Families with children of about eight and up want a party and garden toy that shoots sweets instead of darts. We need a hand-powered, pump-action blaster gun for mini marshmallows. A child should fill it once, see how many are left, and shoot them one at a time without touching them. Nothing that comes off for filling may get lost. Sugar gets everywhere, so parents must be able to rinse the marshmallows' path with warm water, without tools.

We sell a long twist-on barrel separately, and the muzzle must take it.

We mould, weld, print and assemble plastics ourselves. Our suppliers cover extrusions, springs, wire and sheet-metal parts, die castings, seals, fasteners, electronics, textiles and cartons.

| Item | Target or limit |
|---|---|
| Volume | 50,000 a year |
| Cost, packed, ex works | US$5 at most |
| Marshmallows | 12 to 14 mm across, 11 to 15 mm long, about 0.6 g |
| One filling | at least 18, at 13 mm length |
| Range, lobbed, without the long barrel | at least 6 m |
| Hand force for a shot | 50 N at most |
| Rough handling | 100 N on the moving handhold, any direction, anywhere in its travel |
| Carton, inside | 460 x 230 x 60 mm |
| Mass, empty | 450 g at most |
| Barrel fitting | 27.5 mm spigot; 24 x 2 mm O-ring centred 3.3 mm behind the mouth; 3 mm pin on top, 9 mm behind the mouth, its tip 16.5 mm from the axis; 35 mm round clear space |
| Rules | EN 71-1, ASTM F963, food-contact law |

**Design reasoning**

**Where the force goes**

A child has 50 N for a shot. Some of it goes into rubbing seals, so I plan on 30 N for the air. The abuse load is 100 N, and I size for 110 N.

First question: store the energy or not? A spring without preload that peaks at 50 N over a 150 mm stroke holds ½ x 50 x 0.15 = 3.75 J. A hand pushing 50 N over the same stroke gives 7.5 J. The spring also needs a latch and a trigger, which the US$5 has to pay for. So the push itself makes the shot.

A 36 mm bore has 1018 mm², so 30 N gives 29 kPa. With 150 mm of stroke it sweeps 153 cm³. A 30 mm bore would need 216 mm of stroke for that, and the gun would grow from 457 to 523 mm, past the carton. A 50 mm bore would need 58 N for the same pressure, before friction.

With the outlet blocked, 110 N less about 15 N of seal drag is 93 kPa. Every air joint is therefore laid out for 100 kPa.

**Where the marshmallows wait**

Eighteen in a row take 234 mm. In line with the 276 mm pump tube that makes 510 mm, too long. A drum of 18 chambers at 15 mm pitch is 86 mm across its pitch circle, too wide for 60 mm. So a straight magazine lies above the pump. It is a clear PETG tube, 18 outside and 16 bore, which leaves a 14 mm marshmallow 2 mm. From the feed's stop to the filling cap there are 292 mm, room for 22.

A spring follower would press soft, sticky sweets together, and costs another part. I let gravity feed them. At an estimated friction of 0.3 they slide at 17 degrees. Building in that slope would add about 70 mm of height, and 205 mm becomes 275. The magazine gets 5 degrees, and the child dips the muzzle 30 to 45 degrees to load.

The empty magazine and the chute are dead volume: 59 + 24 = 83 cm³. The pump sweeps 1.8 times that, so the last shot still gets air.

**One at a time, without valves**

If the row simply dropped on to the ram, the next marshmallow would rest on the one being shot, and the ram would drag past it. I want only one in the chute. The leading marshmallow lies on two rails about 11 mm apart, narrower than the smallest, against a fin. An acetal gate moves down 12 mm and its finger squeezes that one through. The finger reaches 10.4 mm past the fin's stop, less than the shortest marshmallow's 11 mm, so it pushes only one.

The gate is worked by a bolt that slides 14 mm on the pump's axis. A pin on the bolt runs in a sloping slot in the gate. The bolt's long tail passes through a rubber grommet in the piston, which drags it back as the pull begins and forward as the push begins. I estimate 5 N of drag against 2.3 to 4.6 N needed. Rubber and tail tolerances can eat that margin, so the tail steps from 4.4 to 5 mm near its end. A grommet that has slipped meets this shoulder in the last 16 mm of the pull. On the push only the drag moves the bolt; if it stalls in the prototype, the grommet must grip harder.

On the push the bolt rams the marshmallow through a funnel into an 11.5 mm choke. Its soft body is the seal, until the air frees it. The air then drives it through 32 mm of throat, right to the mouth. With only 6 mm it would leave at 4 to 7 m/s and land after 2 to 4.5 m. On the pull, the cylinder refills through the open choke and between the bolt's webs. In half a second, 153 cm³ through 104 mm² is 3 m/s, so no inlet valve is needed.

The breech is two ABS mouldings, chute and back plate, ultrasonically welded. The spigot in front stands out of the body's nose and carries the barrel's ring and pin. It is cored round the throat, to keep its walls thin, and the core's groove is open to the front for rinsing.

**The handle drawn right out**

This is the worst case for the rod. The hand is then 238 mm behind the guide, and 110 N across it makes 26.2 N·m. A 26 x 22 mm ABS tube has a section modulus of 841 mm³, so 31 MPa. A solid 16 mm ABS rod would see 65 MPa and weigh more.

A collar on the rod ends the pull against an acetal guide cap in the cylinder's rear end. It sits 66 mm behind the piston, so piston and guide stay well apart: about 110 mm from the piston's face to the guide's rear. If the piston itself hit the guide, that would be 32 mm, and the side force on the piston would more than triple.

At the other end the piston lands on a TPE ring inside the cylinder, which fills the 8.3 mm between its face and the breech's plug. The hub then stays 27 mm clear of the body. With the ring at the body's rear it would close to 2 mm and could pinch a finger. The breech takes the blow, which I estimate at roughly 1 kN for 1.5 J. That is too much for a bare 1.1 mm rib, so webs in the body back the one in front of the breech's plate.

**Making it at 50,000 a year**

The cylinder must be extruded. Moulded, half a degree of draft over 276 mm opens the bore by 4.8 mm, and the piston ring has 0.3 mm of squeeze. Magazine, rod, collar and bumper are also cut from extrusions, which saves four more moulds. Everything else with a shape is injection moulded.

The body is two ABS halves, split down the middle so that every seat and passage lies on the parting plane. Walls are 2 mm for the mass limit, with ribs where the thrusts arrive. Eight 2.9 mm thread-forming screws hold the body and three the handle, all from the right side. Bought parts are the screws, four O-rings and the grommet. Breech, bolt, gate, magazine, cap and cap ring are of food-contact grades.

The filling cap is PP with two bayonet lugs, and hangs on a TPE strap. With it off, the magazine pulls out through the same hole for rinsing.

Assembly:

1. Pass the bolt through the breech's back, hook on the gate, weld the front on and leak test. Fit rings and magazine seat.
2. Fit grommet and ring to the piston; cement piston and collar to the rod.
3. Slip the bumper over the bolt's tail, up to the breech's plug. Push the piston on after it, then slide on cylinder and guide cap.
4. Lay this and the strap's anchor in one body half, close the other and screw.
5. Screw the handle round the rod. Insert the magazine. Fit the ring to the cap, stretch the strap's eye over it, plug it in and lock it.

**Check against the brief**

- Volume: moulding and extrusion suit 50,000 a year; machine and assembly hours have yet to be worked out.
- Cost: not costed, which must be done before release. No spring, latch, trigger or valve, sawn tubes and one screw size serve it.
- Marshmallow sizes: to be tested. A 14 x 15 mm one with 2 mm corners measures 18.9 mm over them, and the chute has 19.2 mm lengthwise. The 11 mm ones only just reach the choke; if they don't seal there, the bolt must reach further.
- Filling: met, 292 / 13 = 22 against 18. The cap stays on its strap.
- View: missed for the last two, which lie in the 28 mm hidden by the nose. It needs a window there, and a clear breech.
- Rinsing: the magazine comes out by hand. The breech is to be tested; if sugar stays in it, it must be made to open without tools.
- Range: to be tested. A 6 mm throat would give an estimated 4 to 7 m/s. The 32 mm one gives √(32/6) = 2.3 times the speed at the same pressure, about 9 to 16 m/s. With air drag 9 m/s carries barely 6 m. Air slips past a 12 mm marshmallow in the 13 mm throat, and a 14 mm one rubs, so test shots with the smallest and the largest must show the distance. If they fall short, choke or throat must change.
- Hand force: about 45 N with the outlet blocked, 30 on the air and an estimated 15 of drag; to be tested.
- Rough handling: the rod's 31 MPa is under the 40 MPa or so at which ABS yields at room temperature. Its strength in hot sun must still be worked out. The handle's hub and the body's rear band are to be tested.
- Carton: met, about 457 x 205 x 46 mm with the handle down, which leaves 3 mm in the length.
- Mass: estimated at 390 g; to be weighed.
- Barrel fitting: met, with a 27.5 mm spigot, ring 3.3 and pin 9 mm behind the mouth, tip at 16.5 mm, and a 35 mm round space clear back to the nose.
- Rules: to be tested. The hub stops 27 mm from the body. The handle also turns freely, and turned upward it passes 26 mm behind the cap, so both leave room for a finger. The breech, and the handle's hold on the rod, must be tested for the piston's blow. At 16 m/s a marshmallow carries 0.08 J, which the test of the projectile must cover. Food contact still needs the resin makers' declarations and migration tests.

The feed is the main risk, so I will prototype the breech before tooling. Held level, it doesn't load. The last three of a filling may need a shake, and tacky marshmallows need a dusting of starch. A gate sticky with sugar can stall until it is washed, and the welded breech can only be rinsed through its openings.

Release waits for every open point in the check above, first of all the test shots and the blow test on the breech.

design.py (build123d, millimetres) builds the pieces and their assembly, and ends with product, the parts list, where each made piece names the folder of its shop programs. Its other words: bodies: what moves as one, the first standing still; joins: how the copies of a body hold; joints: a tree, each at 0 in the pose drawn; after: joints that move first; holds_by: the pair that keeps a setting, or hand, or load; stops: copies that meet at the end of a range; loops: pins that close a linkage; order: each copy with the way it comes from, and how far; show: about six seconds of the product at work; stands: false if it is held, hung or bolted down; comes_out: pulls right out; along: threaded on before the wire is fixed; prop: only held or worked on; slings: cloth or cord fast to two bodies; yearly: how many are made in a year; spec: the ratings, loads, sizes and flows of such a product; turn: leaves its place by turning.

FILE: design.py
"""x runs from the nose back along the pump's axis, y from that axis toward the magazine, z across the seam."""
from functools import cache
from math import atan2, cos, degrees, hypot, radians, sin, tan

from build123d import *


# Mouldings
WALL, DRAFT, CORE_DRAFT, PLAY, ROOT_R = 2, 1, 0.6, 0.2, 0.6
RIB, LIP, LIP_H, LIP_PLAY = 1.1, 0.9, 1.2, 0.15  # ribs at their tips, and the stepped seam
SCREW_D, SCREW_L, HEAD_D, HEAD_H, PILOT_D, CLEAR_D = 2.9, 9.5, 5.5, 2.4, 2.3, 3.2  # ST2.9 pan-head tapping screws
BOSS_D, WELL_D, WELL_BOSS_D = 6, 6.2, 8.8

# Body
BODY_L, BODY_R, SPINE_HALF, GRIP_HALF = 342, 23, 14, 11
SPINE_BLEND, GRIP_BLEND, EDGE_R, REAR_EDGE_R, CORNER_R, KNEE_R = 22, 7, 3, 1.2, 4, 60
NOSE_L = 49
WINDOW_Y, WINDOW_R, REAR_BAND_X = 14, 7, 310
GRIP_X, GRIP_W, GRIP_TOE, GRIP_HEEL, RAKE = 157, 39.5, 109, 120.5, 5
MAG_Y, MAG_SLOPE = 42, 5  # the magazine falls toward the nose
SPINE_DROP, POST_FRONT, POST_REAR = 11.5, 309, 339  # under and along the magazine's axis
WEBS = (-17.6, -9, 0, 9, 17.6)  # they take the pull's end blow in the rear band, and stiffen the hub
THRUST_WEBS, THRUST_L = (-15.5, -5, 5), 15  # they take the piston's blow, in front of the breech's plate
BAND_SCREW = (325, WEBS[0])  # shuts the rear band, behind its bulkhead
BODY_SCREWS = [(8, 44), (26, -15.5), (100, 29), (215, 36), (323, 46), (178, -38), (184, -100), BAND_SCREW]
SPINE_RIBS, GRIP_RIBS = (70, 130, 177, 250, 290), (-54, -74)

# Pump handle
HUB_X = BODY_L + 27  # leaves room for a finger between hub and body, and between an upturned grip and the cap
DOME_X, DIMPLE_R, DIMPLE_FLOOR, DIMPLE_EDGE_R, HUB_BLEND = 413, 20, 10.5, 1, 5
HANDLE_X, HANDLE_W, HANDLE_TOE, HANDLE_HEEL = 385.5, 39, 97.5, 105
SWIVEL = 6.5  # handle, rod and piston turn as one, and the piston's ring holds them where they are left
ROD_SCREW_X, SADDLES = 378, (387, 396)  # one screw's bosses pass through the rod, and two ribs cradle its end
HANDLE_SCREWS = [(ROD_SCREW_X, 0), (DOME_X, 0), (411, -88)]

# Metric O-rings (bore, cord), and their grooves (root, width)
OUTLET_RING, OUTLET_GROOVE = (24, 2), (24.4, 2.7)
PUMP_RING, PLUG_GROOVE, PISTON_GROOVE = (31, 2.5), (32.1, 3.4), (31.6, 3.4)  # squeezed 22% and 12%, in food-grade silicone grease
CAP_RING, CAP_GROOVE = (13, 1.5), (13.6, 2.2)  # squeezed 20%
GROOVE_LEAN, LEAD_ANGLE = 0.15, 20  # draft on each flank, and the slope of the tubes' lead-ins

# Breech
OUTLET_X, OUTLET_D, MOUTH_D, OUTLET_EDGE_R, OUTLET_RING_X = -20.5, 27.5, 21, 1.2, -17.2
OUTLET_END, TIP_D = -9.5, 17  # the spigot's rear, and the throat's outside at the mouth
PIN_X, PIN_D, PIN_TOP = -11.5, 3, 16.5  # this pin and the outlet's ring are for a twist-on barrel
THROAT_D, CHOKE_X, CHOKE_D, FUNNEL_D, BARREL_D, FLARE_L = 13, 11.5, 11.5, 15.6, 18, 1.5  # the throat runs from the choke to the mouth
CHUTE_X, CHUTE_L, CHUTE_W = 15.5, 21, 20.2  # longer and wider than a marshmallow's diagonal
CHUTE_FOOT, CHUTE_TOP, CHUTE_WALL = 2, 43.5, 1.6
RAIL_Y, RAIL_T, RAIL_GAP = 38.6, 1.2, 11.2  # two rails carry the leading marshmallow across the chute
FIN_X, FIN_FOOT, FIN_Y, FIN_TAIL_Y = 21, 40.5, 51.2, 53  # a fin in the chute's roof stops that one short of the gate's stem, and keeps the next down as the gate rises
PLATE_T, STEP, RIDGE, LAND, PLUG_HOLLOW = 2, 0.8, 0.3, 3, 28
SOCKET_D, SOCKET_BORE, SOCKET_L, INLET_D = 22.6, 20.1, 6, 16.4
CHUTE_FRONT, CHUTE_BACK = CHUTE_X - WALL, CHUTE_X + CHUTE_L
PLATE_X = CHUTE_BACK + STEP

# Feed: the piston drags the bolt by its tail, and a pin on the bolt works the gate
BOLT_D, BOLT_L, BOLT_HEAD_L, BOLT_TRAVEL, TAIL_D, HORN_W = 12, 194, 18, 14, 4.4, 3.4
GROMMET_D, GROMMET_HOLE, GROMMET_BORE, GROMMET_T = 9, 6, 4, 1.5  # a standard open grommet; greased, it drags the tail with about 5 N
TAIL_END_D, SHOULDER_L, PICK_UP = 5, 1, 2  # the tail's thicker end, the ramp up to it, and how far the grommet runs on to that at full stroke
GATE_W, GATE_T, GATE_DROP, GATE_FOOT, GATE_FOOT_H = 19.3, 1.6, 12, 20, 6
FINGER_L, FINGER_W, FINGER_T, FORK_W = 10.4, 10.2, 1.8, 2.6  # forked round the fin, it reaches less than any marshmallow's length past the fin's stop, so it pushes only one
CAM_X, CAM_Y, CAM_PIN, CAM_GROOVE = 19, 8, 3, 1.5  # the pin runs through the gate's slot, in a groove in the chute's wall
BOLT_X, GATE_X, CHEEK_Z = CHUTE_BACK - BOLT_TRAVEL, CHUTE_X + PLAY + GATE_T, GATE_W / 2 - GATE_T
HORN_Z, FINGER_X = CHEEK_Z - PLAY, FIN_X + FINGER_L

# Pump
CYLINDER_D = 40
BORE, CYLINDER_L, LEAD_IN, STROKE = 36, 276, 0.9, 150
PISTON_X, PISTON_D, PISTON_L, PISTON_LAND, PISTON_HUB = 57, 35.5, 18, 2.5, 30
ROD_D, ROD_BORE, ROD_L, ROD_HOLES, SNUG = 26, 22, 340, (6.5, 9.3), 0.1
STOP_D, STOP_L, GUIDE_L, GUIDE_PLUG_L, GUIDE_WALL = 30, 12, 14, 8, 1.5
BUMPER_D, BUMPER_BORE = 36.4, 27  # the bolt's horn passes through it
CYLINDER_X, CYLINDER_PLUG_D = PLATE_X + PLATE_T, BORE - 2 * PLAY
PLUG_RING_X = CYLINDER_X + LAND + PLUG_GROOVE[1] / 2
PISTON_RING_X = PISTON_LAND + PISTON_GROOVE[1] / 2
ROD_X, GUIDE_X, BUMPER_X = PISTON_X + GROMMET_T, CYLINDER_X + CYLINDER_L, CYLINDER_X + 2 * LAND + PLUG_GROOVE[1]
STOP_X = GUIDE_X + WALL - GUIDE_L - STROKE - STOP_L

# Magazine and its closure
MAG_D, MAG_BORE = 18, 16
MAG_START, MAG_L, MAG_LEAD_IN = 39.4, 293.5, 0.6  # both ends lie inside the body
SEAT_L, SEAT_GRIP = 5, 0.2
SEAT_X = CYLINDER_X + SOCKET_L - SEAT_L / 2
SOCKET_Y, INLET_Y = (MAG_Y + x * tan(radians(MAG_SLOPE)) for x in (SEAT_X, CYLINDER_X))
KNOB_D, KNOB_L, KNOB_RIBS, FLUTE_D, FLUTE_DEPTH = 22.5, 22, 20, 2.5, 0.9
DISH_D, DISH_DEPTH = 8.5, 0.6
PLUG_D, PLUG_L, PLUG_BORE, NECK_D, NECK_L, CAP_RING_X = 15.6, 26, 9.6, 13.6, 2, -14
LUG_D, LUG_W, LUG_T, LUG_BEVEL, LUG_STOP, BAYONET = 21.6, 6, 3, 0.8, 9.4, 66  # the cap's two lugs turn behind the post's wall, from stop to stop
STRAP_W, STRAP_T, LOOP_R, LOOP_AT = 12, 1.6, 13, (15.5, -25.5)  # the loop's centre, from the cap's seat
EYE_D, ANCHOR_W, ANCHOR_T = 20, 7, 3
PELLET, FLIGHT = 13, 150

MAGAZINE = Location((0, MAG_Y, 0), (0, 0, MAG_SLOPE))
POST = MAGAZINE * Pos(POST_REAR, 0)
STRAP_END_Y = LOOP_AT[1] - LOOP_R + STRAP_T / 2
SPARE = 5  # overlength that a later cut trims off
FROM_BASE = (Align.CENTER, Align.CENTER, Align.MIN)


def on_magazine(along, above):
    return tuple((MAGAZINE * Pos(along, above)).position)[:2]


def across(x, frame=Location()):
    """The plane square to an axis at x."""
    return Plane(frame * Plane.YZ.offset(x).location)


def near(vertices, *points):
    return [vertices.sort_by_distance((*p, 0))[0] for p in points]


def turned(*outline):
    """Revolves an outline about the x axis; its corners are (x, diameter) or (x, diameter, corner radius)."""
    with BuildPart() as part:
        with BuildSketch() as section:
            Polygon(*[(x, d / 2) for x, d, *_ in outline], align=None)
            for x, d, radius in (corner for corner in outline if len(corner) == 3):
                fillet(near(section.vertices(), (x, d / 2)), radius)
        revolve(axis=Axis.X)
    return part.part


def groove(x, size, outside):
    """The four corners of an O-ring's groove."""
    root, width = size
    return [(x - width / 2, outside), (x - width / 2 + GROOVE_LEAN, root), (x + width / 2 - GROOVE_LEAN, root), (x + width / 2, outside)]


def taper(length, angle=CORE_DRAFT):
    """What a diameter gains by its draft."""
    return 2 * length * tan(radians(angle))


def disc(x, diameter, thickness):
    """A disc on the x axis, drafted both ways from the parting plane."""
    with BuildPart() as part:
        with BuildSketch():
            Rectangle(thickness, 2 * diameter)
        extrude(amount=diameter, taper=CORE_DRAFT, both=True)
        Cylinder(diameter / 2, 2 * thickness, rotation=(0, 90, 0), mode=Mode.INTERSECT)
    return Pos(x, 0) * part.part


def grip_outline(x, width, toe, heel):
    """A raked grip's corners, from the front of its root round to the back."""
    lean = tan(radians(RAKE))
    return [(x, -BODY_R), (x + (toe - BODY_R) * lean, -toe), (x + width + (heel - BODY_R) * lean, -heel), (x + width, -BODY_R)]


def crest(part):
    """The edges where the drafted side walls meet the skin."""
    walls = part.faces().filter_by(lambda f: abs(f.normal_at().Z - sin(radians(DRAFT))) < 1e-4)
    edges = [e for f in walls for e in f.edges()]
    return ShapeList(e for e in edges if edges.count(e) == 1 and e.center().Z > 0.1)


def band_section(reach, half, blend, inset):
    """The round band about the cylinder, blended into a slab that reaches up or down from it."""
    with BuildSketch() as section:
        Circle(BODY_R - inset)
        with Locations((reach / 2, 0)):
            Rectangle(abs(reach), 2 * (half - inset))
        fillet(section.vertices().filter_by(lambda v: v.X * reach > 0 and abs(v.X) < BODY_R - inset - 0.1), blend + inset)
    return section.sketch


@cache
def body_form(inset):
    """One side of the body as a solid, smaller by inset all round."""
    toe_heel = grip_outline(GRIP_X, GRIP_W, GRIP_TOE, GRIP_HEEL)
    windows = [(x, WINDOW_Y) for x in (NOSE_L, GRIP_X, GRIP_X + GRIP_W, REAR_BAND_X)]
    notch = [on_magazine(POST_FRONT, -SPINE_DROP), on_magazine(NOSE_L, -SPINE_DROP)]
    knee = on_magazine(POST_REAR, -2 * BODY_R)
    low, high = -1.5 * BODY_R, 1.5 * SPINE_HALF
    with BuildPart() as form:
        with BuildSketch(across(-SPARE)):  # bands and spine
            add(band_section(MAG_Y - SPARE, SPINE_HALF, SPINE_BLEND, inset))
        extrude(amount=BODY_L + 2 * SPARE)
        with BuildSketch(across(GRIP_X - GRIP_W)):  # grip
            add(band_section(-GRIP_HEEL - SPARE, GRIP_HALF, GRIP_BLEND, inset))
        extrude(amount=3 * GRIP_W)
        with BuildSketch(across(-SPARE, MAGAZINE)):  # round top, along the magazine
            Circle(SPINE_HALF - inset)
            Rectangle(MAG_Y, 2 * (SPINE_HALF - inset), align=(Align.MAX, Align.CENTER))
        extrude(amount=BODY_L + 2 * SPARE)
        with BuildSketch() as side:  # side view, with the two windows and the magazine's notch
            Polygon((0, low), (NOSE_L, low), *windows[:2], *toe_heel, *windows[2:], (REAR_BAND_X, low), (knee[0], low), knee,
                    on_magazine(POST_REAR, high), on_magazine(POST_FRONT, high), *notch, on_magazine(NOSE_L, high), (0, MAG_Y + high), align=None)
            fillet(near(side.vertices(), *windows), WINDOW_R)
            fillet(near(side.vertices(), *notch, *toe_heel[1:3]), CORNER_R)
            fillet(near(side.vertices(), toe_heel[0], toe_heel[3], knee), KNEE_R)
            if inset:
                offset(amount=-inset, kind=Kind.INTERSECTION)
        extrude(amount=BODY_R + 1, taper=DRAFT, mode=Mode.INTERSECT)
        rear = lambda e: e.center().X > (REAR_BAND_X + BODY_L) / 2
        fillet(crest(form.part).filter_by(lambda e: not rear(e)), EDGE_R - inset)
        if inset < REAR_EDGE_R:
            fillet(crest(form.part).filter_by(rear), REAR_EDGE_R - inset)
    return form.part


@cache
def body_openings():
    """The seats and passages that the two body halves close round."""
    throat, cylinder, rod, magazine = BARREL_D + 2 * PLAY, CYLINDER_D + 2 * PLAY, ROD_D + 4 * PLAY, MAG_D + 2 * PLAY
    with BuildPart() as openings:
        add(turned((-2, 0), (-2, throat), (CYLINDER_X, throat), (CYLINDER_X, cylinder),
                   (GUIDE_X, cylinder), (GUIDE_X, rod), (BODY_L + 2, rod + 2 * WALL), (BODY_L + 2, 0)))  # widens to the rear, clear of a bent rod
        with BuildSketch(across(PLATE_X)):
            add(breech_outline(PLAY))
        extrude(amount=-WALL - THRUST_L)
        with Locations(MAGAZINE):  # with the cap off, the magazine pulls out through the post for washing
            add(turned((MAG_START, 0), (MAG_START, magazine), (POST_REAR + 2, magazine), (POST_REAR + 2, 0)))
        for y, width, height in (STRAP_END_Y, STRAP_T + 2 * PLAY, STRAP_W + 2 * PLAY), (0, LUG_D + 4 * PLAY, LUG_W + 4 * PLAY):  # for the tether, and the cap's lugs
            with BuildSketch(Plane(POST)):
                with Locations((-LUG_T, y)):
                    Rectangle(5 * WALL, width)
            extrude(amount=height / 2, taper=DRAFT, both=True)
    return openings.part


@cache
def body_ribs(left):
    bulkhead = GUIDE_X + WALL + 3 * PLAY + RIB / 2
    with BuildSketch() as ribs:
        with Locations((CHUTE_FRONT - WALL - RIB / 2, 0)):  # steadies the outlet
            Rectangle(RIB, 3 * MAG_Y)
        with Locations((PLATE_X - 2 * PLAY - RIB / 2, WINDOW_Y)):  # takes the thrust at the rim of the breech's plate
            Rectangle(RIB, CYLINDER_D, align=(Align.CENTER, Align.MAX))
        with Locations(*[(PLATE_X - 2 * PLAY - RIB / 2, y) for y in THRUST_WEBS]):  # back that rib when the piston lands
            Rectangle(THRUST_L, RIB, align=(Align.MAX, Align.CENTER))
        with Locations((bulkhead, 0)):  # backs the guide cap
            Rectangle(RIB, 2 * BODY_R)
        with Locations(*[(bulkhead, y) for y in WEBS]):  # tie it to the rear wall
            Rectangle(BODY_L - WALL - bulkhead, RIB, align=(Align.MIN, Align.CENTER))
        with Locations(BAND_SCREW):  # ties its boss to the wall
            Rectangle(BOSS_D - WALL, BOSS_D, align=(Align.CENTER, Align.MAX))
        with Locations(*[POST * Pos(0, y) for y in (0, LUG_STOP if left else -LUG_STOP)]):  # the lugs stop here when locked, and beside their slots when open
            Rectangle(WALL + PLAY + LUG_T, RIB, align=(Align.MAX, Align.CENTER))
        with Locations(*[(x, WINDOW_Y) for x in SPINE_RIBS]):
            Rectangle(RIB, 1.5 * MAG_Y, align=(Align.CENTER, Align.MIN))
        with Locations(*[(GRIP_X + GRIP_W / 2, y) for y in GRIP_RIBS]):
            Rectangle(1.5 * GRIP_W, RIB)
    return ribs.sketch


@cache
def handle_form(inset):
    """One side of the pump handle as a solid, smaller by inset all round."""
    corners = grip_outline(HANDLE_X, HANDLE_W, HANDLE_TOE, HANDLE_HEEL)
    rise = Vector(-tan(radians(RAKE)), 1) * (BODY_R / 2 + inset)
    with BuildPart() as grip:
        with BuildSketch() as side:
            Polygon(rise + corners[0], *corners[1:3], rise + corners[3], align=None)
            fillet(near(side.vertices(), *corners[1:3]), CORNER_R)
            if inset:
                offset(amount=-inset, kind=Kind.INTERSECTION)
        extrude(amount=GRIP_HALF - inset, taper=DRAFT)
        fillet(grip.edges().group_by(Axis.Z)[-1].filter_by(lambda e: e.center().Y < -BODY_R), max(EDGE_R - inset, 1))
    with BuildPart() as form:
        with BuildSketch():
            with BuildLine():
                radius = BODY_R - inset
                Polyline((DOME_X, radius), (HUB_X - 1, radius), (HUB_X - 1, 0), (DOME_X + radius, 0))
                CenterArc((DOME_X, 0), radius, 0, 90)
            make_face()
        revolve(axis=Axis.X, revolution_arc=180)
        add(grip)
        fillet(form.edges(Select.NEW).filter_by(lambda e: e.center().Z > 0.1), HUB_BLEND)
        split(bisect_by=Plane((HUB_X + inset, 0, 0), z_dir=(cos(radians(DRAFT)), 0, -sin(radians(DRAFT)))))
        with Locations((DOME_X, 0, DIMPLE_FLOOR + DIMPLE_R)):  # thumb dimple
            Sphere(DIMPLE_R + inset, rotation=(90, 90, 0), mode=Mode.SUBTRACT)
        if not inset:
            fillet(form.edges(Select.NEW), DIMPLE_EDGE_R)
            fillet(form.faces().sort_by(Axis.X)[0].edges().sort_by(Axis.Z)[1:], REAR_EDGE_R)
    return form.part


@cache
def handle_openings():
    """The rod's seat."""
    end = ROD_X + ROD_L + PLAY
    return turned((BODY_L, 0), (BODY_L, ROD_D + SNUG), (end, ROD_D + SNUG), (end, 0))


@cache
def handle_ribs():
    with BuildSketch() as ribs:
        with Locations(*[(x, 0) for x in SADDLES]):
            Rectangle(RIB, 2 * BODY_R)
        with Locations(*[(HUB_X, y) for y in WEBS]):
            Rectangle(SADDLES[0] - HUB_X, RIB, align=(Align.MIN, Align.CENTER))
        with Locations((HUB_X, 0)):  # ties the saddles and both bosses together
            Rectangle(DOME_X - HUB_X, RIB, align=(Align.MIN, Align.CENTER))
        with Locations(*[(HANDLE_X + HANDLE_W / 2, y) for y in GRIP_RIBS]):
            Rectangle(1.5 * HANDLE_W, RIB)
    return ribs.sketch


def half_shell(form, ribs, openings, screws, left):
    """The left half has the lip and the pilot bosses, the right one the rebate and the screws' wells."""
    seam = lambda inset: form(inset).faces().sort_by(Axis.Z)[0]
    boss, hole = (BOSS_D, PILOT_D) if left else (WELL_BOSS_D, CLEAR_D)
    with BuildPart() as bosses:
        with Locations(*screws):
            Cone(boss / 2, (boss + taper(BODY_R)) / 2, BODY_R, align=FROM_BASE)
    with BuildPart() as inside:
        with BuildSketch():
            add(ribs)
        extrude(amount=BODY_R, taper=-CORE_DRAFT)
        add(bosses)
        with Locations(*screws):
            Cone(hole / 2, (hole - taper(BODY_R)) / 2, BODY_R, align=FROM_BASE, mode=Mode.SUBTRACT)
    with BuildPart() as shell:
        add(form(0))
        add(form(WALL) - inside.part, mode=Mode.SUBTRACT)
        if left:
            extrude(seam(WALL - LIP) - seam(WALL), LIP_H, dir=(0, 0, -1))
        else:
            extrude(seam(WALL - LIP - LIP_PLAY) - seam(WALL + PLAY), LIP_H + PLAY, dir=(0, 0, 1), mode=Mode.SUBTRACT)
            with Locations(*[(x, y, WALL) for x, y in screws]):
                Cone(WELL_D / 2, (WELL_D + taper(BODY_R)) / 2, BODY_R, align=FROM_BASE, mode=Mode.SUBTRACT)
        add(openings - bosses.part, mode=Mode.SUBTRACT)
    return shell.part if left else shell.part.mirror(Plane.XY)


def make_body_left():
    return half_shell(body_form, body_ribs(left=True), body_openings(), BODY_SCREWS, left=True)


def make_body_right():
    return half_shell(body_form, body_ribs(left=False), body_openings(), BODY_SCREWS, left=False)


def make_handle_left():
    return half_shell(handle_form, handle_ribs(), handle_openings(), HANDLE_SCREWS, left=True)


def make_handle_right():
    return half_shell(handle_form, handle_ribs(), handle_openings(), HANDLE_SCREWS, left=False)


def chute_outline(width, top=CHUTE_TOP):
    """An oblong from the pump's axis up toward the magazine's."""
    with BuildSketch() as outline:
        with Locations(((CHUTE_FOOT + top) / 2, 0)):
            SlotCenterToCenter(top - CHUTE_FOOT, width)
    return outline.sketch


def breech_outline(grow=0):
    """The chute's outside at the weld, with a box at its foot for the cam."""
    half = CHUTE_W / 2 + CHUTE_WALL
    side, bottom, top = half + CAM_GROOVE, CHUTE_FOOT - half, CAM_Y + CAM_PIN
    corner = (bottom + taper(side / 2, DRAFT), side)
    with BuildSketch() as outline:
        add(chute_outline(2 * half))
        Polygon((bottom, 0), (top + side, 0), (top, side), corner, align=None)
        fillet(near(outline.vertices(), corner), WALL)
        if grow:
            offset(amount=grow, kind=Kind.INTERSECTION)
    return outline.sketch

def make_breech_front():
    """The drop chute, with funnel, throat and outlet spigot at its foot. The choke squeezes a marshmallow of 12 to 14 mm, which seals there until the air frees it."""
    half, wall_end, pin = CHUTE_W / 2 + CHUTE_WALL, PLATE_X - RIDGE, CAM_PIN + 4 * PLAY
    with BuildPart() as breech:
        with BuildSketch(across(wall_end)):
            add(breech_outline())
        extrude(amount=CHUTE_FRONT - wall_end, taper=CORE_DRAFT)
        with BuildSketch(across(wall_end)):  # energy director, drawn before the weld melts it flat
            add(breech_outline(RIDGE - CHUTE_WALL / 2))
            add(breech_outline(-RIDGE - CHUTE_WALL / 2), mode=Mode.SUBTRACT)
        extrude(amount=RIDGE, taper=40)
        with BuildSketch(Plane.XZ):  # draft on the front wall
            Polygon((CHUTE_FRONT, 0), (CHUTE_FRONT + taper(half, DRAFT), 2 * half), (0, 0), (CHUTE_FRONT + taper(half, DRAFT), -2 * half), align=None)
        extrude(amount=2 * CHUTE_TOP, both=True, mode=Mode.SUBTRACT)
        add(turned((OUTLET_X, 0), (OUTLET_X, OUTLET_D, OUTLET_EDGE_R), *groove(OUTLET_RING_X, OUTLET_GROOVE, OUTLET_D),
                   (OUTLET_END, OUTLET_D), (OUTLET_END + FLARE_L, BARREL_D, ROOT_R), (CHUTE_X, BARREL_D), (CHUTE_X, 0)))
        with BuildSketch(Plane.XZ.offset(-MOUTH_D / 2)):
            with Locations((PIN_X, 0)):
                Circle(PIN_D / 2)
        extrude(amount=MOUTH_D / 2 - PIN_TOP)
        fillet(breech.edges(Select.LAST).filter_by(GeomType.CIRCLE).sort_by(Axis.Y)[-1], PIN_D / 3)
        with BuildSketch(across(wall_end)):
            add(chute_outline(CHUTE_W))
            with Locations(*[(RAIL_Y, side * (RAIL_GAP + CHUTE_W) / 2) for side in (1, -1)]):
                SlotOverall(CHUTE_W, RAIL_T, rotation=90, mode=Mode.SUBTRACT)
            with Locations((FIN_FOOT + CHUTE_W / 2, 0)):
                SlotOverall(CHUTE_W, RAIL_T, mode=Mode.SUBTRACT)
        extrude(amount=CHUTE_X - wall_end, taper=CORE_DRAFT, mode=Mode.SUBTRACT)
        with BuildSketch():  # the fin's stop, its underside over the finger, and its lead-in
            Polygon((FIN_X, RAIL_Y), (wall_end, RAIL_Y), (wall_end, FIN_TAIL_Y), (FINGER_X, FIN_Y), (FIN_X, FIN_Y - taper(FINGER_L) / 2), align=None)
        extrude(amount=RAIL_T, both=True, mode=Mode.SUBTRACT)
        for length, depth, align in (GATE_DROP + pin, GATE_T + 1, Align.MAX), (pin, 2 * CAM_GROOVE, Align.CENTER):  # a slit for the gate's cheek, a groove for the bolt's pin
            with BuildSketch(across(wall_end)):
                with Locations((CAM_Y, CHUTE_W / 2)):
                    Rectangle(length, depth, align=align)
            extrude(amount=CHUTE_X - wall_end, taper=CORE_DRAFT, mode=Mode.SUBTRACT)
        add(turned((OUTLET_X, 0), (OUTLET_X, THROAT_D + 2 * PLAY), (CHOKE_X - 1, THROAT_D),
                   (CHOKE_X, CHOKE_D), (CHUTE_X, FUNNEL_D), (CHUTE_X, 0)), mode=Mode.SUBTRACT)
        add(turned((OUTLET_X, TIP_D), (OUTLET_X, MOUTH_D), (OUTLET_END - FLARE_L, MOUTH_D - 2 * PLAY, ROOT_R),
                   (OUTLET_END - FLARE_L, TIP_D + 2 * PLAY, ROOT_R)), mode=Mode.SUBTRACT)  # cores the spigot round the throat
    return breech.part


def make_breech_back():
    """Closes the chute; carries the cylinder's plug, the port that the bolt runs in, and the magazine's socket"""
    plug, end = CYLINDER_PLUG_D, CYLINDER_X + 2 * LAND + PLUG_GROOVE[1]
    with BuildPart() as socket:  # its floor is parallel to the tube's end
        with Locations((CYLINDER_X, SOCKET_Y)):
            add(turned((-PLATE_T, 0), (-PLATE_T, SOCKET_BORE - taper(PLATE_T)), (SOCKET_L, SOCKET_BORE + taper(SOCKET_L)), (SOCKET_L, 0)))
        split(bisect_by=across(MAG_START, MAGAZINE))
    with BuildPart() as breech:
        with BuildSketch(across(CYLINDER_X)) as plate:
            Circle(CYLINDER_D / 2)
            add(breech_outline())
            fillet(plate.vertices().filter_by(lambda v: 1 < v.X < CYLINDER_D / 2 - 1), 3 * WALL)
            with Locations((SOCKET_Y, 0)):
                Circle(SOCKET_D / 2)
        extrude(amount=-PLATE_T)
        with BuildSketch(across(PLATE_X)):  # a step that locates the weld
            add(chute_outline(CHUTE_W - PLAY, RAIL_Y - CHUTE_W / 2 - WALL))
        extrude(amount=-STEP)
        add(turned((CYLINDER_X, PLUG_HOLLOW), (CYLINDER_X, plug + taper(LAND, DRAFT)), *groove(PLUG_RING_X, PLUG_GROOVE, plug),
                   (end - 1, plug - taper(LAND, DRAFT)), (end, plug - 1), (end, PLUG_HOLLOW + taper(end - CYLINDER_X))))
        with Locations((CYLINDER_X, SOCKET_Y)):
            add(turned((0, 0), (0, SOCKET_D), (SOCKET_L, SOCKET_D - taper(SOCKET_L)), (SOCKET_L, 0)))
        add(socket, mode=Mode.SUBTRACT)
        with BuildSketch(across(CHUTE_BACK)):
            Circle(BOLT_D / 2 + 1.5 * PLAY)
            with Locations((0, -WALL / 2 - PLAY)):
                Rectangle(CAM_Y + HORN_W / 2 + PLAY, CHEEK_Z + WALL / 2 + PLAY, align=Align.MIN)
            with Locations((INLET_Y, 0)):
                Circle(INLET_D / 2)
        extrude(amount=STEP + 2 * PLATE_T, mode=Mode.SUBTRACT)
    return breech.part


def make_bolt():
    """It goes back as the pull begins, and a marshmallow drops in front of it. As the push begins it rams that one into the choke, and the air passes between its webs.
    If the grommet slips on the tail, it meets the shoulder and takes the bolt back as the pull ends; if the gate is blocked, it rides over"""
    end, shoulder = BOLT_X + BOLT_L, ROD_X + GROMMET_T + STROKE - BOLT_TRAVEL - PICK_UP
    with BuildPart() as bolt:
        with BuildSketch():  # the horn that carries the pin
            with Locations((CAM_X - HORN_W / 2, CAM_Y)):
                RectangleRounded(BOLT_X + BOLT_HEAD_L - CAM_X, HORN_W, HORN_W / 3, align=(Align.MIN, Align.CENTER))
        extrude(amount=HORN_Z, taper=CORE_DRAFT)
        with BuildSketch(Plane.XZ):
            Polygon((0, 0), (BOLT_X + PLAY, 0), (BOLT_X, HORN_Z - WALL), (0, HORN_Z - WALL), align=None)
        extrude(amount=-2 * CAM_Y, mode=Mode.SUBTRACT)
        with Locations((CAM_X, CAM_Y, HORN_Z)):
            Cylinder(CAM_PIN / 2, CHUTE_W / 2 + CAM_GROOVE - 2 * PLAY - HORN_Z, align=FROM_BASE)
        with BuildSketch():  # the head's two webs
            with Locations((BOLT_X, -BOLT_D / 2)):
                Rectangle(BOLT_HEAD_L, BOLT_D / 2 + CAM_Y + HORN_W / 2, align=Align.MIN)
        extrude(amount=WALL / 2, both=True)
        with BuildSketch():
            with Locations((BOLT_X, 0)):
                Rectangle(BOLT_HEAD_L, WALL, align=(Align.MIN, Align.CENTER))
        extrude(amount=BOLT_D / 2, taper=CORE_DRAFT, both=True)
        add(turned((CHUTE_BACK, 0), (CHUTE_BACK, WALL), (BOLT_X + BOLT_HEAD_L, TAIL_D), (shoulder, TAIL_D),
                   (shoulder + SHOULDER_L, TAIL_END_D), (end - TAIL_D, TAIL_END_D), (end, TAIL_D / 2), (end, 0)))
    return bolt.part


def cam_slot(width):
    """The pin's way across the gate's cheek."""
    with BuildSketch() as slot:
        with Locations((CAM_X + BOLT_TRAVEL / 2, CAM_Y + GATE_DROP / 2)):
            SlotCenterToCenter(hypot(BOLT_TRAVEL, GATE_DROP), width, rotation=degrees(atan2(GATE_DROP, BOLT_TRAVEL)))
    return slot.sketch


def make_feed_gate():
    """The escapement. On the pull its finger squeezes the leading marshmallow down between the rails, with about 1 N, and off the fin's stop.
    That one is then free to move forward and fall, while the finger's tip takes the thrust of the rest"""
    top, bottom, radius = GATE_FOOT + GATE_FOOT_H, CAM_Y - CAM_PIN / 2 - PLAY - GATE_T, GATE_W / 2
    cheek = [(bottom, CHEEK_Z), (top - GATE_T, CHEEK_Z), (top, radius), (bottom, radius)]
    with BuildSketch() as fork:
        with Locations((FIN_FOOT - 4 * PLAY + CHUTE_W / 2, 0)):
            SlotOverall(CHUTE_W, FORK_W)
    with BuildPart() as gate:
        with BuildSketch(across(GATE_X)):  # finger
            with Locations((CHUTE_TOP, 0)):
                Circle(radius)
                Circle(radius - FINGER_T, mode=Mode.SUBTRACT)
                Rectangle(GATE_W, FINGER_W, align=(Align.MIN, Align.CENTER), mode=Mode.INTERSECT)
            add(fork, mode=Mode.SUBTRACT)
        extrude(amount=FINGER_X - GATE_X, taper=CORE_DRAFT)
        with Locations((FINGER_X, CHUTE_TOP)):  # its lead-in
            add(turned((-WALL, 0), (-WALL, GATE_W - 2 * FINGER_T), (0, GATE_W - 1), (0, 0)), mode=Mode.SUBTRACT)
        with BuildSketch(across(GATE_X)):  # stem and foot
            add(chute_outline(GATE_W))
            with Locations((GATE_FOOT, 0)):
                Rectangle(CHUTE_TOP, FINGER_W, align=(Align.MIN, Align.CENTER), mode=Mode.INTERSECT)
                Rectangle(GATE_FOOT_H, GATE_W, align=(Align.MIN, Align.CENTER))
            Polygon(*cheek, align=None)
            add(fork, mode=Mode.SUBTRACT)
        extrude(amount=-GATE_T)
        with BuildSketch(across(GATE_X)):
            Polygon(*cheek, align=None)
        extrude(amount=CHUTE_BACK - RIDGE - PLAY - GATE_X, taper=CORE_DRAFT)
        with BuildSketch(Plane.XY.offset(HORN_Z)):
            add(cam_slot(CAM_PIN + 2 * PLAY))
        extrude(amount=2 * GATE_T, mode=Mode.SUBTRACT)
    return gate.part


def make_magazine_seat():
    """Drawn free. Its bead is squeezed 20% between socket and tube, and lets the tube lie at its slope"""
    outside, bead, clear = SOCKET_BORE + SEAT_GRIP, MAG_D - 2 * SEAT_GRIP, MAG_D + 3 * PLAY
    return turned((-SEAT_L / 2, clear), (-SEAT_L / 2, outside), (SEAT_L / 2, outside + taper(SEAT_L)), (SEAT_L / 2, clear), (1, bead), (-1, bead))


def tube(outside, bore, length, lead_in=0):
    """A length of extruded tube along x; a lead-in eases an O-ring into it."""
    with BuildPart() as part:
        with BuildSketch(Plane.YZ):
            Circle(outside / 2)
            Circle(bore / 2, mode=Mode.SUBTRACT)
        extrude(amount=length)
        if lead_in:
            wall = part.faces().filter_by(GeomType.CYLINDER).sort_by(SortBy.AREA)[0]
            chamfer(wall.edges().filter_by(GeomType.CIRCLE), lead_in / tan(radians(LEAD_ANGLE)), lead_in, reference=wall)
    return part.part


def make_cylinder():
    """It sweeps 153 cm3 a stroke, 1.8 times the magazine and chute, and refills through the outlet. With the outlet blocked, 30 N on the air is 29 kPa; ring and grommet drag by about 15 N more."""
    return tube(CYLINDER_D, BORE, CYLINDER_L, LEAD_IN)


def make_magazine():
    """It holds 22 marshmallows. Each is loaded by dipping the muzzle and then pulling; dusted with starch, they feed best."""
    return tube(MAG_D, MAG_BORE, MAG_L, MAG_LEAD_IN)


def make_bumper():
    """Drawn free; the cylinder grips it. The piston lands on it at the end of the shot: 60 Shore A, it takes 1.5 J in about 3 mm, with roughly 1 kN"""
    return tube(BUMPER_D, BUMPER_BORE, PISTON_X - BUMPER_X)


def make_piston():
    """A cup that is cemented on the rod, with the grommet's hole in its face"""
    head, socket = 2 * PISTON_LAND + PISTON_GROOVE[1], ROD_D + SNUG
    return turned((0, GROMMET_HOLE), (0, PISTON_D, ROOT_R), *groove(PISTON_RING_X, PISTON_GROOVE, PISTON_D), (head, PISTON_D), (head, PISTON_HUB + taper(PISTON_L - head), ROOT_R),
                  (PISTON_L, PISTON_HUB), (PISTON_L, socket + taper(PISTON_L - GROMMET_T)), (GROMMET_T, socket), (GROMMET_T, GROMMET_HOLE))


def make_grommet():
    with BuildPart() as grommet:
        with Locations((0, 0, GROMMET_T / 2), (0, 0, -3 * GROMMET_T / 2)):
            Cylinder(GROMMET_D / 2, GROMMET_T)
        fillet(grommet.edges(), 0.4 * GROMMET_T)
        with Locations((0, 0, -GROMMET_T / 2)):
            Cylinder(GROMMET_HOLE / 2, GROMMET_T)
            Cylinder(GROMMET_BORE / 2, 3 * GROMMET_T, mode=Mode.SUBTRACT)
        fillet(grommet.edges(Select.LAST).filter_by(GeomType.CIRCLE), 0.2 * GROMMET_T)
    return grommet.part


def make_rod():
    """A round tube, drilled for the handle's bosses. Drawn right out, 110 N across the handle bends it with 31 MPa"""
    with BuildPart() as rod:
        add(tube(ROD_D, ROD_BORE, ROD_L))
        with BuildSketch():
            with Locations((ROD_SCREW_X - ROD_X, 0)):
                Circle(ROD_HOLES[0] / 2)
        extrude(amount=ROD_D, mode=Mode.SUBTRACT)
        with BuildSketch():
            with Locations((ROD_SCREW_X - ROD_X, 0)):
                Circle(ROD_HOLES[1] / 2)
        extrude(amount=-ROD_D, mode=Mode.SUBTRACT)
    return rod.part


def make_stop_collar():
    """Cemented on the rod, it ends the pull on the guide cap"""
    return tube(STOP_D, ROD_D + SNUG, STOP_L)


def make_guide_cap():
    """Plugs the cylinder's rear end; the room behind the piston breathes round the rod, so this end has no seal"""
    plug, hole, tip = CYLINDER_PLUG_D, ROD_D + 2 * PLAY, WALL - GUIDE_L
    sleeve, cored = hole + 2 * GUIDE_WALL, plug - 2 * GUIDE_WALL
    return turned((WALL, hole), (WALL, CYLINDER_D), (0, CYLINDER_D), (0, plug), (-GUIDE_PLUG_L, plug - taper(GUIDE_PLUG_L)),
                  (-GUIDE_PLUG_L, cored + taper(GUIDE_PLUG_L)), (0, cored, ROOT_R), (0, sleeve + taper(GUIDE_L), ROOT_R), (tip, sleeve), (tip, hole + taper(GUIDE_L)))


def make_loading_cap():
    """A hollow plug with a ribbed knob. Its ring seals the magazine, and its lugs hold it against the pressure."""
    end = NECK_L + KNOB_L
    with BuildPart() as lugs:
        with Locations((-WALL - PLAY - LUG_T / 2, 0)):
            Box(LUG_T, 2 * LUG_D, LUG_W)
            chamfer(lugs.edges().filter_by(Axis.Y), LUG_BEVEL)
            Cylinder(LUG_D / 2, 2 * LUG_T, rotation=(0, 90, 0), mode=Mode.INTERSECT)
    with BuildPart() as cap:
        with BuildSketch(across(NECK_L)):
            Circle(KNOB_D / 2)
            with PolarLocations((KNOB_D + FLUTE_D) / 2 - FLUTE_DEPTH, KNOB_RIBS, start_angle=180 / KNOB_RIBS):
                Circle(FLUTE_D / 2, mode=Mode.SUBTRACT)
        extrude(amount=KNOB_L, taper=CORE_DRAFT)
        add(turned((DISH_DEPTH - PLUG_L, 0), (DISH_DEPTH - PLUG_L, DISH_D - 1), (-PLUG_L, DISH_D), (-PLUG_L, PLUG_D - 1), (1 - PLUG_L, PLUG_D), *groove(CAP_RING_X, CAP_GROOVE, PLUG_D),
                   (0, PLUG_D), (0, NECK_D), (NECK_L, NECK_D), (NECK_L, 0)))
        add(lugs)
        hollow = KNOB_D - 3 * WALL
        add(turned((WALL - PLUG_L, 0), (WALL - PLUG_L, PLUG_BORE, ROOT_R), (NECK_L + WALL, PLUG_BORE + taper(PLUG_L + 2 * WALL)),
                   (NECK_L + WALL, hollow, ROOT_R), (end, hollow + taper(KNOB_L)), (end, 0)), mode=Mode.SUBTRACT)
    return cap.part


def make_tether():
    """An eye for the cap's neck, a loop of strap, and an anchor behind the body's wall."""
    x, y = LOOP_AT
    top, start = 2 * y - STRAP_END_Y, NECK_L / 2
    with BuildPart() as tether:
        with BuildSketch():
            with BuildLine() as path:
                FilletPolyline((start, -NECK_D / 3), (start, top), (x, top), radius=STRAP_T)
                ThreePointArc((x, top), (x + top - y, y), (x, STRAP_END_Y))
                Line((x, STRAP_END_Y), (-WALL - ANCHOR_T / 4, STRAP_END_Y))
                offset(amount=STRAP_T / 2, side=Side.BOTH)
            make_face()
            with Locations((-WALL - PLAY - ANCHOR_T / 2, STRAP_END_Y)):
                Rectangle(ANCHOR_T, ANCHOR_W)
        extrude(amount=STRAP_W / 2, taper=CORE_DRAFT, both=True)
        add(disc(start, EYE_D, NECK_L - PLAY / 2))
        with BuildSketch(across(start)):
            Circle((NECK_D + PLAY) / 2)
        extrude(amount=STRAP_T, both=True, mode=Mode.SUBTRACT)
    return tether.part


def make_o_ring(size):
    bore, cord = size
    with BuildPart() as ring:
        Torus((bore + cord) / 2, cord / 2)
    return ring.part


def make_screw():
    """Thread and cross recess are left plain"""
    with BuildPart() as screw:
        with BuildSketch(Plane.XZ):
            Polygon((0, -SCREW_L), (0.3, -SCREW_L), (SCREW_D / 2, 0.8 * SCREW_D - SCREW_L), (SCREW_D / 2, 0),
                    (HEAD_D / 2, 0), (HEAD_D / 2, HEAD_H - 1), (HEAD_D / 2 - 1, HEAD_H), (0, HEAD_H), align=None)
        revolve(axis=Axis.Z)
    return screw.part


def make_marshmallow():
    with BuildPart() as pellet:
        Cylinder(PELLET / 2, PELLET, rotation=(0, 90, 0))
        fillet(pellet.edges().filter_by(GeomType.CIRCLE), 2)
    return pellet.part


# Assembly
GUN = Pos(0, 0, BODY_R)
PLUNGER = GUN * Rot(SWIVEL, 0, 0)
ALONG_X, HEAD_DOWN = Rot(0, 90, 0), Rot(180, 0, 0)

if __name__ == "__main__":
    screw, pump_ring = make_screw(), make_o_ring(PUMP_RING)
    assembly = Compound(children=[
        GUN * make_body_right(),  # Body right-1
        GUN * make_body_left(),  # Body left-1
        GUN * make_breech_front(),  # Breech front-1
        GUN * make_breech_back(),  # Breech back-1
        GUN * make_bolt(),  # Bolt-1
        GUN * make_feed_gate(),  # Feed gate-1
        GUN * Pos(OUTLET_RING_X, 0) * ALONG_X * make_o_ring(OUTLET_RING),  # Outlet ring-1
        GUN * Pos(PLUG_RING_X, 0) * ALONG_X * pump_ring,  # Pump ring-1
        GUN * Pos(CYLINDER_X, 0) * make_cylinder(),  # Cylinder-1
        GUN * Pos(GUIDE_X, 0) * make_guide_cap(),  # Guide cap-1
        GUN * Pos(BUMPER_X, 0) * make_bumper(),  # Bumper-1
        GUN * Pos(SEAT_X, SOCKET_Y) * make_magazine_seat(),  # Magazine seat-1
        GUN * MAGAZINE * Pos(MAG_START, 0) * make_magazine(),  # Magazine-1
        GUN * POST * Rot(-BAYONET, 0, 0) * make_loading_cap(),  # Loading cap-1
        GUN * POST * Pos(CAP_RING_X, 0) * ALONG_X * make_o_ring(CAP_RING),  # Cap ring-1
        GUN * POST * make_tether(),  # Tether-1
        PLUNGER * Pos(ROD_X, 0) * make_rod(),  # Rod-1
        PLUNGER * Pos(STOP_X, 0) * make_stop_collar(),  # Stop collar-1
        PLUNGER * Pos(PISTON_X, 0) * make_piston(),  # Piston-1
        PLUNGER * Pos(ROD_X, 0) * ALONG_X * make_grommet(),  # Grommet-1
        PLUNGER * Pos(PISTON_X + PISTON_RING_X, 0) * ALONG_X * pump_ring,  # Pump ring-2
        PLUNGER * make_handle_right(),  # Handle right-1
        PLUNGER * make_handle_left(),  # Handle left-1
        *[PLUNGER * Pos(x, y, -WALL) * HEAD_DOWN * screw for x, y in HANDLE_SCREWS],  # Screw
        *[GUN * Pos(x, y, -WALL) * HEAD_DOWN * screw for x, y in BODY_SCREWS],  # Screw
        GUN * Pos(BOLT_X - PELLET / 2, 0) * make_marshmallow(),  # Marshmallow-1
    ])

BLUE, ORANGE, WHITE = "#1545a8 plastic", "#f07820 plastic", "white plastic"
BACK, FORE, UP, DOWN = [1, 0, 0], [-1, 0, 0], [0, 0, 1], [0, 0, -1]
MAG_BACK = [cos(radians(MAG_SLOPE)), sin(radians(MAG_SLOPE)), 0]
MAG_FORE = [-v for v in MAG_BACK]
HANDLE_UP = [0, -sin(radians(SWIVEL)), cos(radians(SWIVEL))]
HANDLE_DOWN = [-v for v in HANDLE_UP]
CAP_PULL, RAM = PLUG_L + 3, BOLT_X - PELLET - GATE_X
FULL_FORCE = 110  # N, of a child's hand; a shot takes 25 to 40
CAP_AT = list((GUN * POST).position)
HAND_AT = list((PLUNGER * Pos(HANDLE_X + HANDLE_W / 2, -(BODY_R + HANDLE_HEEL) / 2, GRIP_HALF)).position)
IN_MOUTH, IN_PUMP = [OUTLET_X + 2, 0, BODY_R], [PISTON_X - 4, -BORE / 4, BODY_R]

CAM_AT = [CAM_X, CAM_Y, BODY_R + CHEEK_Z + GATE_T / 2]


def made(name, material, finish):
    return {name: {"folder": name.lower().replace(" ", "_"), "material": material, "finish": finish}}


def o_ring(size, material="rubber NBR"):
    return {"bought": "ORING {}x{}".format(*size), "material": material, "finish": "black rubber"}

def put(copy, way, travel):
    return {"put": [copy], "from": way, "travel": travel}


product = {
    "name": "Pump-action mini marshmallow blaster",
    "yearly": 50000,
    "pieces": {  # breech, bolt, gate, magazine, cap and its ring touch the marshmallows, and are of their resins' food-contact grades
        **made("Body left", "ABS", BLUE), **made("Body right", "ABS", BLUE),
        **made("Handle left", "ABS", BLUE), **made("Handle right", "ABS", BLUE),
        **made("Breech front", "ABS", WHITE), **made("Breech back", "ABS", WHITE), **made("Bolt", "ABS", WHITE), **made("Feed gate", "acetal (POM)", WHITE),
        **made("Cylinder", "ABS", ORANGE), **made("Guide cap", "acetal (POM)", WHITE), **made("Bumper", "TPE", "black rubber"),
        **made("Rod", "ABS", WHITE), **made("Stop collar", "ABS", WHITE), **made("Piston", "ABS", WHITE),
        **made("Magazine", "PETG", "clear"), **made("Magazine seat", "TPE", WHITE),
        **made("Loading cap", "PP", ORANGE), **made("Tether", "TPE", "black plastic"),
        "Outlet ring": o_ring(OUTLET_RING), "Pump ring": o_ring(PUMP_RING), "Cap ring": o_ring(CAP_RING, "silicone"),
        "Grommet": {"bought": f"rubber grommet for a {GROMMET_HOLE} mm hole, {GROMMET_HOLE} x {GROMMET_BORE}, {GROMMET_T} mm panel", "material": "rubber NBR", "finish": "black rubber", "grams": 0.2},
        "Screw": {"bought": f"TAPPING {SCREW_D}x{SCREW_L}"},
        "Marshmallow": {"bought": "mini marshmallow", "material": "foam", "finish": WHITE, "grams": 0.6, "prop": True},
    },
    "bodies": {
        "frame": ["Body right-1"],
        "plunger": ["Rod-1", "Stop collar-1", "Piston-1", "Grommet-1", "Pump ring-2", "Handle right-1", "Handle left-1", "Screw-1", "Screw-2", "Screw-3"],
        "bolt": ["Bolt-1"],
        "gate": ["Feed gate-1"],
        "cap ring": ["Cap ring-1"],  # it slides out with the cap, which turns in it
        "cap": ["Loading cap-1"],
        "pellet": ["Marshmallow-1"],
    },
    "joins": [["Breech front-1", "Breech back-1", "weld"],  # ultrasonic
              ["Piston-1", "Rod-1", "glue"], ["Stop collar-1", "Rod-1", "glue"],  # solvent cement
              ["Grommet-1", "Piston-1", "snap"], ["Magazine seat-1", "Breech back-1", "press"], ["Magazine-1", "Magazine seat-1", "press"],
              ["Bumper-1", "Cylinder-1", "press"]],
    "joints": [
        {"name": "pump", "type": "turn-slide", "on": "frame", "moves": "plunger", "at": [GUIDE_X, 0, BODY_R], "axis": BACK,  # the turn has no stop and goes on without end
         "range": {"slide": [0, STROKE], "turn": [-180, 180]}, "holds_by": ["Pump ring-2", "Cylinder-1"]},
        {"name": "bolt", "type": "slide", "on": "frame", "moves": "bolt", "at": [PLATE_X, 0, BODY_R], "axis": BACK,
         "range": [0, BOLT_TRAVEL], "holds_by": ["Grommet-1", "Bolt-1"]},
        {"name": "gate", "type": "slide", "on": "frame", "moves": "gate", "at": [GATE_X, GATE_FOOT, BODY_R], "axis": [0, -1, 0], "range": [0, GATE_DROP]},
        {"name": "fill", "type": "slide", "on": "frame", "moves": "cap ring", "at": CAP_AT, "axis": MAG_BACK,
         "range": [0, CAP_PULL], "after": {"lock": BAYONET}, "comes_out": True, "holds_by": ["Cap ring-1", "Magazine-1"]},
        {"name": "lock", "type": "hinge", "on": "cap ring", "moves": "cap", "at": CAP_AT, "axis": MAG_BACK,
         "range": [0, BAYONET], "holds_by": ["Cap ring-1", "Loading cap-1"]},
        {"name": "shot", "type": "slide", "on": "frame", "moves": "pellet", "at": [CHUTE_X, 0, BODY_R], "axis": FORE,
         "range": [RAM, FLIGHT], "after": {"bolt": BOLT_TRAVEL}, "comes_out": True, "holds_by": "load"},
    ],
    "loops": [{"between": ["gate", "bolt"], "type": "slot", "at": CAM_AT, "axis": UP, "along": list(Vector(BOLT_TRAVEL, GATE_DROP).normalized())}],
    "stops": [{"joint": "pump.slide", "at": 0, "between": ["Piston-1", "Bumper-1"]}, {"joint": "pump.slide", "at": STROKE, "between": ["Stop collar-1", "Guide cap-1"]},
              *[{"joint": "bolt", "at": at, "between": ["Bolt-1", "Feed gate-1"]} for at in (0, BOLT_TRAVEL)],
              *[{"joint": "lock", "at": at, "between": ["Loading cap-1", "Body left-1"]} for at in (0, BAYONET)]],
    "slings": [["Tether-1", "frame", "cap"]],  # a moulded strap, in whose eye the cap turns
    "order": [
        {"group": "plunger", "steps": [{"put": ["Piston-1"]}, put("Grommet-1", FORE, 10), put("Pump ring-2", FORE, 15), put("Rod-1", BACK, 25), put("Stop collar-1", BACK, ROD_L)]},
        {"group": "works", "steps": [
            {"put": ["Breech back-1"]}, put("Bolt-1", FORE, BOLT_L), put("Feed gate-1", UP, 30), put("Breech front-1", FORE, 30), put("Outlet ring-1", FORE, 10), put("Pump ring-1", BACK, BOLT_L),
            put("Magazine seat-1", BACK, 15), put("Bumper-1", BACK, BOLT_L), put("@plunger", BACK, BOLT_L), put("Cylinder-1", BACK, HUB_X), put("Guide cap-1", BACK, 105)]},
        {"group": "cap", "steps": [{"put": ["Loading cap-1"]}, put("Cap ring-1", MAG_FORE, 20)]},
        {"put": ["Body right-1"]}, put("@works", UP, 50), put("Tether-1", UP, 30), put("Body left-1", UP, 50),
        {"put": [f"Screw-{n + 4}" for n in range(len(BODY_SCREWS))], "from": DOWN, "travel": 35},
        put("Handle right-1", HANDLE_DOWN, 40), put("Handle left-1", HANDLE_UP, 40), {"put": ["Screw-1", "Screw-2", "Screw-3"], "from": HANDLE_DOWN, "travel": 35},
        put("Magazine-1", MAG_BACK, POST_REAR),  # the tether is held aside
        {**put("@cap", MAG_BACK, 40), "turn": {"at": CAP_AT, "axis": MAG_BACK, "angle": BAYONET}},  # the tether's eye is stretched over the lugs first
        put("Marshmallow-1", FORE, 45),  # for the test shot
    ],
    "show": [
        {"move": {"lock": BAYONET, "pump.turn": -SWIVEL}, "seconds": 0.5}, {"move": {"fill": CAP_PULL}, "seconds": 0.7},
        {"move": {"fill": 0}, "seconds": 0.7}, {"move": {"lock": 0}, "seconds": 0.4},
        {"move": {"pump.slide": BOLT_TRAVEL, "bolt": BOLT_TRAVEL}, "seconds": 0.5}, {"move": {"pump.slide": STROKE, "shot": RAM}, "seconds": 1.5},
        {"move": {"pump.slide": STROKE - BOLT_TRAVEL, "bolt": 0, "shot": 0}, "seconds": 0.5}, {"move": {"pump.slide": 0, "shot": FLIGHT}, "seconds": 1},
    ],
    "stands": False,
    "spec": {
        "loads": [{"joint": "pump.slide", "newtons": FULL_FORCE}, {"joint": "fill", "newtons": FULL_FORCE},
                  *[{"on": "Handle left-1", "newtons": FULL_FORCE, "way": way, "at": HAND_AT} for way in (FORE, BACK, [0, -1, 0])],
                  {"in": "Cylinder-1", "bar": 1}, {"in": "Magazine-1", "bar": 1}],
        "flows": [{"of": "air", "bar": 0.4, "in": IN_PUMP, "out": IN_MOUTH, "open": {"shot": FLIGHT}, "shut": {"shot": 0}, "bore": 4}],
    },
}
